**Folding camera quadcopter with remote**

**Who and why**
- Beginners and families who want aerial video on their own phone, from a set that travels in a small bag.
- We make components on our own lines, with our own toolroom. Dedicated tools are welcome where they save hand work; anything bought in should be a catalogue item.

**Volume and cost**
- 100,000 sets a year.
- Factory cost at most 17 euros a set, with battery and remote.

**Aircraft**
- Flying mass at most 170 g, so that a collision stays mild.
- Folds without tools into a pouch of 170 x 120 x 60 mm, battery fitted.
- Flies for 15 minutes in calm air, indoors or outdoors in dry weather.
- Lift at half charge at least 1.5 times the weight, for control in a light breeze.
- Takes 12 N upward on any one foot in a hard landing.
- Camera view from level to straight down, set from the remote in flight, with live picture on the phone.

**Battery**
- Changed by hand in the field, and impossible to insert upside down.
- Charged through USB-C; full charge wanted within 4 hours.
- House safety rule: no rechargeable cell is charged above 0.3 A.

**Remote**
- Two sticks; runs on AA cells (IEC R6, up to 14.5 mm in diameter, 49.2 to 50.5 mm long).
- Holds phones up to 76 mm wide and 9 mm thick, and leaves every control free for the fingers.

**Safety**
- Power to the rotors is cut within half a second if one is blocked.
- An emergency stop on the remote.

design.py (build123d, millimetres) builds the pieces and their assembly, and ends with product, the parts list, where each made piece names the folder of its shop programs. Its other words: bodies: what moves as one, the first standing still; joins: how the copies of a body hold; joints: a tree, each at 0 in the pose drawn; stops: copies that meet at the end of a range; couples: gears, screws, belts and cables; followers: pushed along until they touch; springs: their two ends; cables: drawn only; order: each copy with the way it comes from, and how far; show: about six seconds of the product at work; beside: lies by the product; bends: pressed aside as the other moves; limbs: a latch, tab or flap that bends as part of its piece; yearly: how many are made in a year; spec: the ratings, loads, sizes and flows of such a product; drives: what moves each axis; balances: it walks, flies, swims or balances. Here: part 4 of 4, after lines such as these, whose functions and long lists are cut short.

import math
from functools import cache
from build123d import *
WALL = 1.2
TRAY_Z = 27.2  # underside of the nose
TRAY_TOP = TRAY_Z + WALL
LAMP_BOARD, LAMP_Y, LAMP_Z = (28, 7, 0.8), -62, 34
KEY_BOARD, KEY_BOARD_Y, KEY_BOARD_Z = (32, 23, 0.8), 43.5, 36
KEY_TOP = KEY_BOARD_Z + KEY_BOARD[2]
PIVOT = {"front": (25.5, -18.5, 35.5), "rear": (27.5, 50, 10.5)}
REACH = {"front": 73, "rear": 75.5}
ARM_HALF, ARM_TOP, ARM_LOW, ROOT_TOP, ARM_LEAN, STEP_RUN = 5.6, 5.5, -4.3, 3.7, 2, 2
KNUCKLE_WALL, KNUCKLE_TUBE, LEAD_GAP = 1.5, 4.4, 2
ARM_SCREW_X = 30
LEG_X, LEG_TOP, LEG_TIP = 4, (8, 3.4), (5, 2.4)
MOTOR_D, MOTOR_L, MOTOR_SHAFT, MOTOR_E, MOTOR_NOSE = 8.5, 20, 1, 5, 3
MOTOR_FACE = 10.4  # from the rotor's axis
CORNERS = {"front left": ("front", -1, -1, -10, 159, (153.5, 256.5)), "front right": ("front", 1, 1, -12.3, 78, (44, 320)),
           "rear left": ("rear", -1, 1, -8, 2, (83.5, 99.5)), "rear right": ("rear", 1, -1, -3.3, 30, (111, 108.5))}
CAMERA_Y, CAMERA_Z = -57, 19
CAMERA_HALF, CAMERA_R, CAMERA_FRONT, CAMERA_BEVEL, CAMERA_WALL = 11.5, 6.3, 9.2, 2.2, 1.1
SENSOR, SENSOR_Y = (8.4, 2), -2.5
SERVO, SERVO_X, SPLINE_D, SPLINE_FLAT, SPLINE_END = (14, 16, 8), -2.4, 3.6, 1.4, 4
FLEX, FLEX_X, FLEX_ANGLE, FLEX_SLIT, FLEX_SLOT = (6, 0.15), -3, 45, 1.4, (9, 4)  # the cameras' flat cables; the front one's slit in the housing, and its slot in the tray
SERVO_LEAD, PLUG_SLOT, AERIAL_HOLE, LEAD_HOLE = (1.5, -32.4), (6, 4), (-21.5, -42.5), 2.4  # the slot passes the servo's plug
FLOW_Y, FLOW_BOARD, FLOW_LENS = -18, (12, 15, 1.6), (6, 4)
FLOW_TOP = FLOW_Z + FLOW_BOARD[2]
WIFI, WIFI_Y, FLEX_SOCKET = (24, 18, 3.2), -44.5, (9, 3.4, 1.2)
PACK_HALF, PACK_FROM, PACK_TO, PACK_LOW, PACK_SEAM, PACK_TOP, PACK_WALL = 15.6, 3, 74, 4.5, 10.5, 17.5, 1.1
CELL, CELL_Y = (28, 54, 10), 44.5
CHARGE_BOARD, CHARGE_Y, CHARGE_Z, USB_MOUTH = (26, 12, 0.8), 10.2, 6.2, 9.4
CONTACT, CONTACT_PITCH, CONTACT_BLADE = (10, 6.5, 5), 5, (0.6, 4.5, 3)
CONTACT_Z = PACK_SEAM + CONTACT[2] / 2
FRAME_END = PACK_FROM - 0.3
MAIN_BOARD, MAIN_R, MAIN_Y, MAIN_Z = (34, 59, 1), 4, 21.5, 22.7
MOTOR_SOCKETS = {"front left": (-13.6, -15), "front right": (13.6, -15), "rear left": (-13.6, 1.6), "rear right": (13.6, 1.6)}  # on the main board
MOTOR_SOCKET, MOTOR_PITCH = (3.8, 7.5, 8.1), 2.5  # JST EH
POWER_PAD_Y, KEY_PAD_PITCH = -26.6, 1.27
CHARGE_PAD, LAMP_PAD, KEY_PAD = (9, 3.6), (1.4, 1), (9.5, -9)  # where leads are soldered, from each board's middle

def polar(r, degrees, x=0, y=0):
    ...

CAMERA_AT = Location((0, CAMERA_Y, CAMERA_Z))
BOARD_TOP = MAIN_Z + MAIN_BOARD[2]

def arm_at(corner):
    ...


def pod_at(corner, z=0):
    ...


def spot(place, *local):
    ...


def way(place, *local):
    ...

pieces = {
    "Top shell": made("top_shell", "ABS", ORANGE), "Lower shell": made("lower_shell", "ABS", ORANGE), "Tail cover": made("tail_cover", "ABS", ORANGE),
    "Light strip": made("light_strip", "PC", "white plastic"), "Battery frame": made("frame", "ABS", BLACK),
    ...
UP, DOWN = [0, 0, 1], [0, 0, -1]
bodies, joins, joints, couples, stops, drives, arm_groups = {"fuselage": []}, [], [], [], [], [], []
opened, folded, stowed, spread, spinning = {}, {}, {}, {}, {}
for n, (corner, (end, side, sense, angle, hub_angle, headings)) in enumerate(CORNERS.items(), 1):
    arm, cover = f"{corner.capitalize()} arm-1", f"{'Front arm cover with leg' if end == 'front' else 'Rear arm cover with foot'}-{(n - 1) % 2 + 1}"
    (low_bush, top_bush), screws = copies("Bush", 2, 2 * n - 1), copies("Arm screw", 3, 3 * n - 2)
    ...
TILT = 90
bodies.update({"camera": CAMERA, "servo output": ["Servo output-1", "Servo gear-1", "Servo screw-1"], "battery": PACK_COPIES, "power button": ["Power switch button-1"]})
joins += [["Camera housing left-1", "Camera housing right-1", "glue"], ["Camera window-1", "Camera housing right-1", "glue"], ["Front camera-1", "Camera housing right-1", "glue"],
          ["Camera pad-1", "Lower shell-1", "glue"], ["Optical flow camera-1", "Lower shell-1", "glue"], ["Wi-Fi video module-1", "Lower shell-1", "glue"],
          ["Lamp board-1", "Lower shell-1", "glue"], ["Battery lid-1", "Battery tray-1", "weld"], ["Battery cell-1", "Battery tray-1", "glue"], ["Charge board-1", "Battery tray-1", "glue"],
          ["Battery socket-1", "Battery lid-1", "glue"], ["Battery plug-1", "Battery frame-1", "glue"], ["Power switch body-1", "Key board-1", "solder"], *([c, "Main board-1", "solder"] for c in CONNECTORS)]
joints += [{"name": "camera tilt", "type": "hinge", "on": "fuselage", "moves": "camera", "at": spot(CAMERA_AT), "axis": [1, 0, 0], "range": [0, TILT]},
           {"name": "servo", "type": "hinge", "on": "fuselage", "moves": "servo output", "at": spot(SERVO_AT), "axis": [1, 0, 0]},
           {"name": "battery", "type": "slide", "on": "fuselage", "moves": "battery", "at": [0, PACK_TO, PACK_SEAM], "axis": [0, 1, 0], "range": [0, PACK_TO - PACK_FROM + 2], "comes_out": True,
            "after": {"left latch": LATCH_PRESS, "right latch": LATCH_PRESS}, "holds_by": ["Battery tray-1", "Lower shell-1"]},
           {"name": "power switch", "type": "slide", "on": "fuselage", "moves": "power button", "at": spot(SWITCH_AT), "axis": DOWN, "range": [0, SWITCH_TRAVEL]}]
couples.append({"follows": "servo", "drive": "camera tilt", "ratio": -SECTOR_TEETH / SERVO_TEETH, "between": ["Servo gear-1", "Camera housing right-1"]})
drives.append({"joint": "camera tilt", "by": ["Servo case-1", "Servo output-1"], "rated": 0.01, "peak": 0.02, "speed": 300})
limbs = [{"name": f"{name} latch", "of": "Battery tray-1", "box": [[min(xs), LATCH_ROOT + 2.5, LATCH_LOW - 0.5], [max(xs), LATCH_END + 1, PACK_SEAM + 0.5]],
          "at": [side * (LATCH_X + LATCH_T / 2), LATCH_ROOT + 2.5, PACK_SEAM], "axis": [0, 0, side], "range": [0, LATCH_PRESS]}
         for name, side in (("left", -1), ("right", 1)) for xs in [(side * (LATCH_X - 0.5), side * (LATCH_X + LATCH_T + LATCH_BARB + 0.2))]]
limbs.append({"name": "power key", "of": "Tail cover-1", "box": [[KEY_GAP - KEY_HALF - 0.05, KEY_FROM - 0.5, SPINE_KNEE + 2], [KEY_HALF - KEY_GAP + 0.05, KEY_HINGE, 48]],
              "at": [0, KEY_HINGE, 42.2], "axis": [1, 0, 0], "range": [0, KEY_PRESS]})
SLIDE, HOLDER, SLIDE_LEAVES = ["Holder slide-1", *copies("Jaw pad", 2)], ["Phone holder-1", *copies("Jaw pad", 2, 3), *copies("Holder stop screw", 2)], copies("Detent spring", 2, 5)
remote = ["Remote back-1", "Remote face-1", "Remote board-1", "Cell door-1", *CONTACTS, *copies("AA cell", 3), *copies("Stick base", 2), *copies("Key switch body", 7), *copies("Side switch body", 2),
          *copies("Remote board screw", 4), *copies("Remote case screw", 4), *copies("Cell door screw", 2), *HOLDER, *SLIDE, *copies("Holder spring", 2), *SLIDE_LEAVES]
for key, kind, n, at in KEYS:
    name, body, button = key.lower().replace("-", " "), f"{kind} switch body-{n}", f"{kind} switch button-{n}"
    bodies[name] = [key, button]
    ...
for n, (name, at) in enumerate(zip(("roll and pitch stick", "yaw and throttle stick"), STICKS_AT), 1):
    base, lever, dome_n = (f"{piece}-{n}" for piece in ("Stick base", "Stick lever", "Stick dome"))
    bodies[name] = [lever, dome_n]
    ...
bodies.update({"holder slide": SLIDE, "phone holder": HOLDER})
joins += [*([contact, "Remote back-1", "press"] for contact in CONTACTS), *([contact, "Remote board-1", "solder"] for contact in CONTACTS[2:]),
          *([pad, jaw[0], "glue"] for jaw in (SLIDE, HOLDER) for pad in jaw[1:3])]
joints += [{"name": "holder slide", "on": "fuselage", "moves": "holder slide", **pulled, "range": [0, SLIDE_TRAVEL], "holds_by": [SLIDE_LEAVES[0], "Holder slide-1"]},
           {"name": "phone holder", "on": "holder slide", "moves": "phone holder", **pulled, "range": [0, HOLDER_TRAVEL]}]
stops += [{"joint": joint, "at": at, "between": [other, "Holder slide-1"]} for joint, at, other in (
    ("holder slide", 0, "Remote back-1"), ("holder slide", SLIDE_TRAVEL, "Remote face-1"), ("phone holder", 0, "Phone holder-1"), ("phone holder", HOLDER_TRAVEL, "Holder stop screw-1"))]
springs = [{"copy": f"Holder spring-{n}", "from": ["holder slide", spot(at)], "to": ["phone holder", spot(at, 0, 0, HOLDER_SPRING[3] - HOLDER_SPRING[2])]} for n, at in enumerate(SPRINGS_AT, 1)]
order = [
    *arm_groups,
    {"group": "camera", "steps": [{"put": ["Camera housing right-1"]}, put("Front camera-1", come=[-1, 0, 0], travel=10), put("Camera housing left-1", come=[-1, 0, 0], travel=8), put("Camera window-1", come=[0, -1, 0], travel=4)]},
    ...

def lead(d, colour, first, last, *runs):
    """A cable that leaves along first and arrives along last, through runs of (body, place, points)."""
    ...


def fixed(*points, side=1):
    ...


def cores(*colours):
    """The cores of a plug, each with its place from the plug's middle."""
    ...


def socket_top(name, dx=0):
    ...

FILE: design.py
# Supply: one lithium polymer cell, 3.7 V, 24 A at most, through the blade plug (15 A) and two 20 AWG leads to the main board; it is charged at the pack's USB-C socket, 5 V, and a hole in the lid shows the lamp.
#   The charger gives 0.3 A, the most that the shop allows for a cell, where such packs take about 1 A
#   VBAT 3.7 V, 5.2 A in hover and 12.5 A at most: four motors (3 A each) by low-side MOSFETs with freewheel diodes, JST EH and two 26 AWG leads along each arm; the lamp board (60 mA) by a MOSFET, JST SH 2;
#   the video module (0.25 A, UART) by JST SH 5; the tilt servo (0.3 A, PWM) by JST SH 3. The video module feeds both cameras with 3.3 V, each through a flat cable in a locking socket.
#   Each motor's current passes a shunt of 10 mohm, which the controller reads: it holds the current to 3 A, and turns all four off when a blocked rotor keeps it there for 0.2 s at low duty.
#   The crown gear under the pinion reverses the sense, so red and blue drive the counter-clockwise rotors, front right and rear left. Red or white goes to VBAT, the front pin of each socket.
#   3.0 V, 60 mA, from a regulator on the main board: controller, gyro, barometer, radio, and the key board with its switch and four charge lamps by JST SH 6.
#   The power key and the remote's stop key make the controller turn all four MOSFETs off; pulling the pack cuts the supply.
#   The remote runs on three AA cells, 4.5 V, 40 mA. Its power key puts controller and radio to sleep and switches the sticks' supply off, which leaves 10 uA.
FORE, AFT = [0, -1, 0], [0, 1, 0]
VIDEO_TOP, SOCKET_TOP, UNDER_LEAF = TRAY_TOP + 1.4, BOARD_TOP + MOTOR_SOCKET[2], ARM_LOW + LEAD_GAP / 2
cables = []

for corner, (end, side, sense, *_) in CORNERS.items():
    x, y = abs(MOTOR_SOCKETS[corner][0]), MAIN_Y + MOTOR_SOCKETS[corner][1]
    hand, back, low = side * (1 if end == "front" else -1), REACH[end] - MOTOR_FACE - MOTOR_L + 0.4, PIVOT[end][2] + UNDER_LEAF
    for k, colour in enumerate(("red", "blue") if sense > 0 else ("white", "black")):
        out, pole = 1.05 * (k if end == "front" else 1 - k), MOTOR_PITCH * (k - 0.5)
        channel = [(back, 1 + out, -0.5), (ARM_SCREW_X + 4, 2.3 + out, -1.2), (ARM_SCREW_X - 4, 2.3 + out, -2), (18, 1.3 + out, -2.8), (10, 1.3 + out, UNDER_LEAF), (2, 2.7 + out, UNDER_LEAF)]
        if end == "front":
            inside = [(19, -15.6 + out, low), (13.2 + out, -11 + out, low + 1.5), (x - 0.4 + out, -2, SOCKET_TOP + 4), (x, y - 3 + out, SOCKET_TOP + 3.4 + out), (x, y + pole, SOCKET_TOP)]
        else:
            inside = [(22, 47.3 - out, low), (18.2, 44.8 - 1.4 * out, low + 0.6), (18, 35 - 1.5 * out, 16), (18, 29 - 1.2 * out, 24), (17.8, 28 - 1.1 * out, SOCKET_TOP), (15.6, 26.2 - 1.7 * out, SOCKET_TOP + 3.4),
                      (x, y + pole, SOCKET_TOP)]
        cables.append(lead(1, colour, way(arm_at(corner), -1, 0, 0), DOWN, (f"{corner} arm", arm_at(corner), [(a, hand * b, c) for a, b, c in channel]), fixed(*inside, side=side)))
for side, colour in ((-1, "red"), (1, "black")):
    x, cell_y = CONTACT_PITCH / 2, CELL_Y - CELL[1] / 2
    cables += [lead(1.6, colour, FORE, UP, fixed((x, FRAME_END - WALL - 1.6, CONTACT_Z), (x, MAIN_Y + POWER_PAD_Y, CONTACT_Z + 5.2), (x, MAIN_Y + POWER_PAD_Y, MAIN_Z), side=side)),
               lead(1.6, colour, FORE, FORE, ("battery", Location(), [(side * x, y, CONTACT_Z - 1) for y in (cell_y, PACK_FROM + CONTACT[1])])),
               lead(0.8, colour, FORE, DOWN, ("battery", Location(), [(side * CHARGE_PAD[0], cell_y, CONTACT_Z - 2), (side * CHARGE_PAD[0], CHARGE_Y + CHARGE_PAD[1], CHARGE_Z + CHARGE_BOARD[2])])),
               lead(0.6, colour, AFT, DOWN, fixed((side * LAMP_PAD[0], LAMP_Y, LAMP_Z + LAMP_PAD[1]), (7, -45, 37 - side / 2), (8 - side / 2, -8, 35), socket_top("lamp", -side / 2)))]
FLEX_Z = VIDEO_TOP + FLEX_SOCKET[2] / 2
cables += [
    # the key's lead is 85 long and lies in a loop, so that it is plugged in with the top shell beside the body
    *(lead(0.6, colour, UP, DOWN, fixed((KEY_PAD[0] + KEY_PAD_PITCH * dx, KEY_BOARD_Y + KEY_PAD[1], KEY_TOP), (8.5 + dx, 30, KEY_TOP + 3.8), (6 + dx, 7, KEY_TOP + 4.5), (5 + dx, 3, KEY_TOP + 0.5),
                                        (4 + dx, 7, KEY_TOP - 3.5), (dx + 0.5, 43, KEY_TOP - 3.8), socket_top("key", dx))) for dx, colour in cores("black", "white", "green", "green", "green", "green")),
    *(lead(0.6, colour, UP, DOWN, fixed((0.7 * dx - 10, WIFI_Y + 7, VIDEO_TOP), (dx - 9, -32, 35), (dx - 6.6, -5, 34.5), socket_top("video", dx))) for dx, colour in cores("white", "green", "yellow", "black", "red")),
    *(lead(0.6, colour, [1, 0, 0], DOWN, fixed((SERVO_X, SERVO_LEAD[1] - 1.2 + 0.7 * dx, CAMERA_Z), *((SERVO_LEAD[0] + 0.5 * dx, SERVO_LEAD[1] + 0.5 * dx, z) for z in (CAMERA_Z + 4.5, TRAY_TOP + 1)),
                                               (SERVO_LEAD[0] + dx, -26, 35), (SERVO_LEAD[0] + dx, -5, 34.5), socket_top("servo", dx))) for dx, colour in cores("orange", "red", "brown")),
    lead(FLEX[1], "brown", AFT, AFT, ("camera", CAMERA_AT, [(FLEX_X, SENSOR_Y, 0.5), *((FLEX_X, *polar(r, FLEX_ANGLE)) for r in (3, CAMERA_R + 0.4)), (FLEX_X, *polar(CAMERA_R + 1.4, FLEX_ANGLE + 14))]),
         fixed((FLEX_X, CAMERA_Y + 0.6, TRAY_Z + 0.4), (FLEX_X, CAMERA_Y - 1.8, FLEX_Z + 1.5), (FLEX_X, CAMERA_Y, FLEX_Z + 3.5), (FLEX_X, CAMERA_Y + 1.8, FLEX_Z + 1), (FLEX_X, WIFI_Y - WIFI[1] / 2, FLEX_Z))),
    lead(FLEX[1], "brown", UP, FORE, fixed((FLEX_X, FLOW_Y - 4, FLOW_TOP), (FLEX_X, FLOW_Y - 5, TRAY_Z), (FLEX_X, -28, FLEX_Z + 1), (FLEX_X, WIFI_Y + WIFI[1] / 2, FLEX_Z))),
    lead(0.9, "white", UP, [-0.5, 0.75, -0.4], fixed((-10, AERIAL_HOLE[1], VIDEO_TOP), (-15.7, AERIAL_HOLE[1], 35), (*AERIAL_HOLE, TRAY_TOP + 1), (*AERIAL_HOLE, TRAY_Z - 1.5), (-26, -35, 14), (-39, -15, 4))),  # aerial
]

LANDING = 12  # newtons on a leg in a hard landing, before the belly touches down
product = {
    "name": "RG107 Pro folding camera quadcopter drone", "yearly": 100000, "balances": True,
    "pieces": pieces, "bodies": bodies, "joins": joins, "joints": joints, "stops": stops, "couples": couples, "drives": drives, "limbs": limbs,
    "followers": [{"joint": "power switch", "between": ["Power switch button-1", "power key"], "toward": -1}],
    "springs": springs, "bends": [[leaf_n, "Holder slide-1"] for leaf_n in SLIDE_LEAVES], "beside": remote, "cables": cables, "order": order,
    "show": [{"move": stowed, "seconds": 0.6},
             *({"move": {fold: angle for fold, angle in pose.items() if end in fold}, "seconds": 0.6} for pose, end in ((folded, "rear"), (folded, "front"), (opened, "front"), (opened, "rear"))),
             {"move": spread, "seconds": 0.5}, {"light": True, "seconds": 0.2},
             *({"move": {"camera tilt": tilt, **{rotor: angle + 720 * k for rotor, angle in spinning.items()}}, "seconds": 0.9, "steady": True} for k, tilt in enumerate((0, TILT, 0)))],
    "spec": {"grams": 150, "volts": 3.7, "watts": 20, "run_hours": 0.25,
             "loads": [{"on": cover, "newtons": LANDING, "way": UP, "at": spot(pod_at(corner), x, 0, -PIVOT[CORNERS[corner][0]][2])}
                       for cover, corner, x in (("Front arm cover with leg-2", "front right", LEG_X), ("Rear arm cover with foot-2", "rear right", 0))]},
}
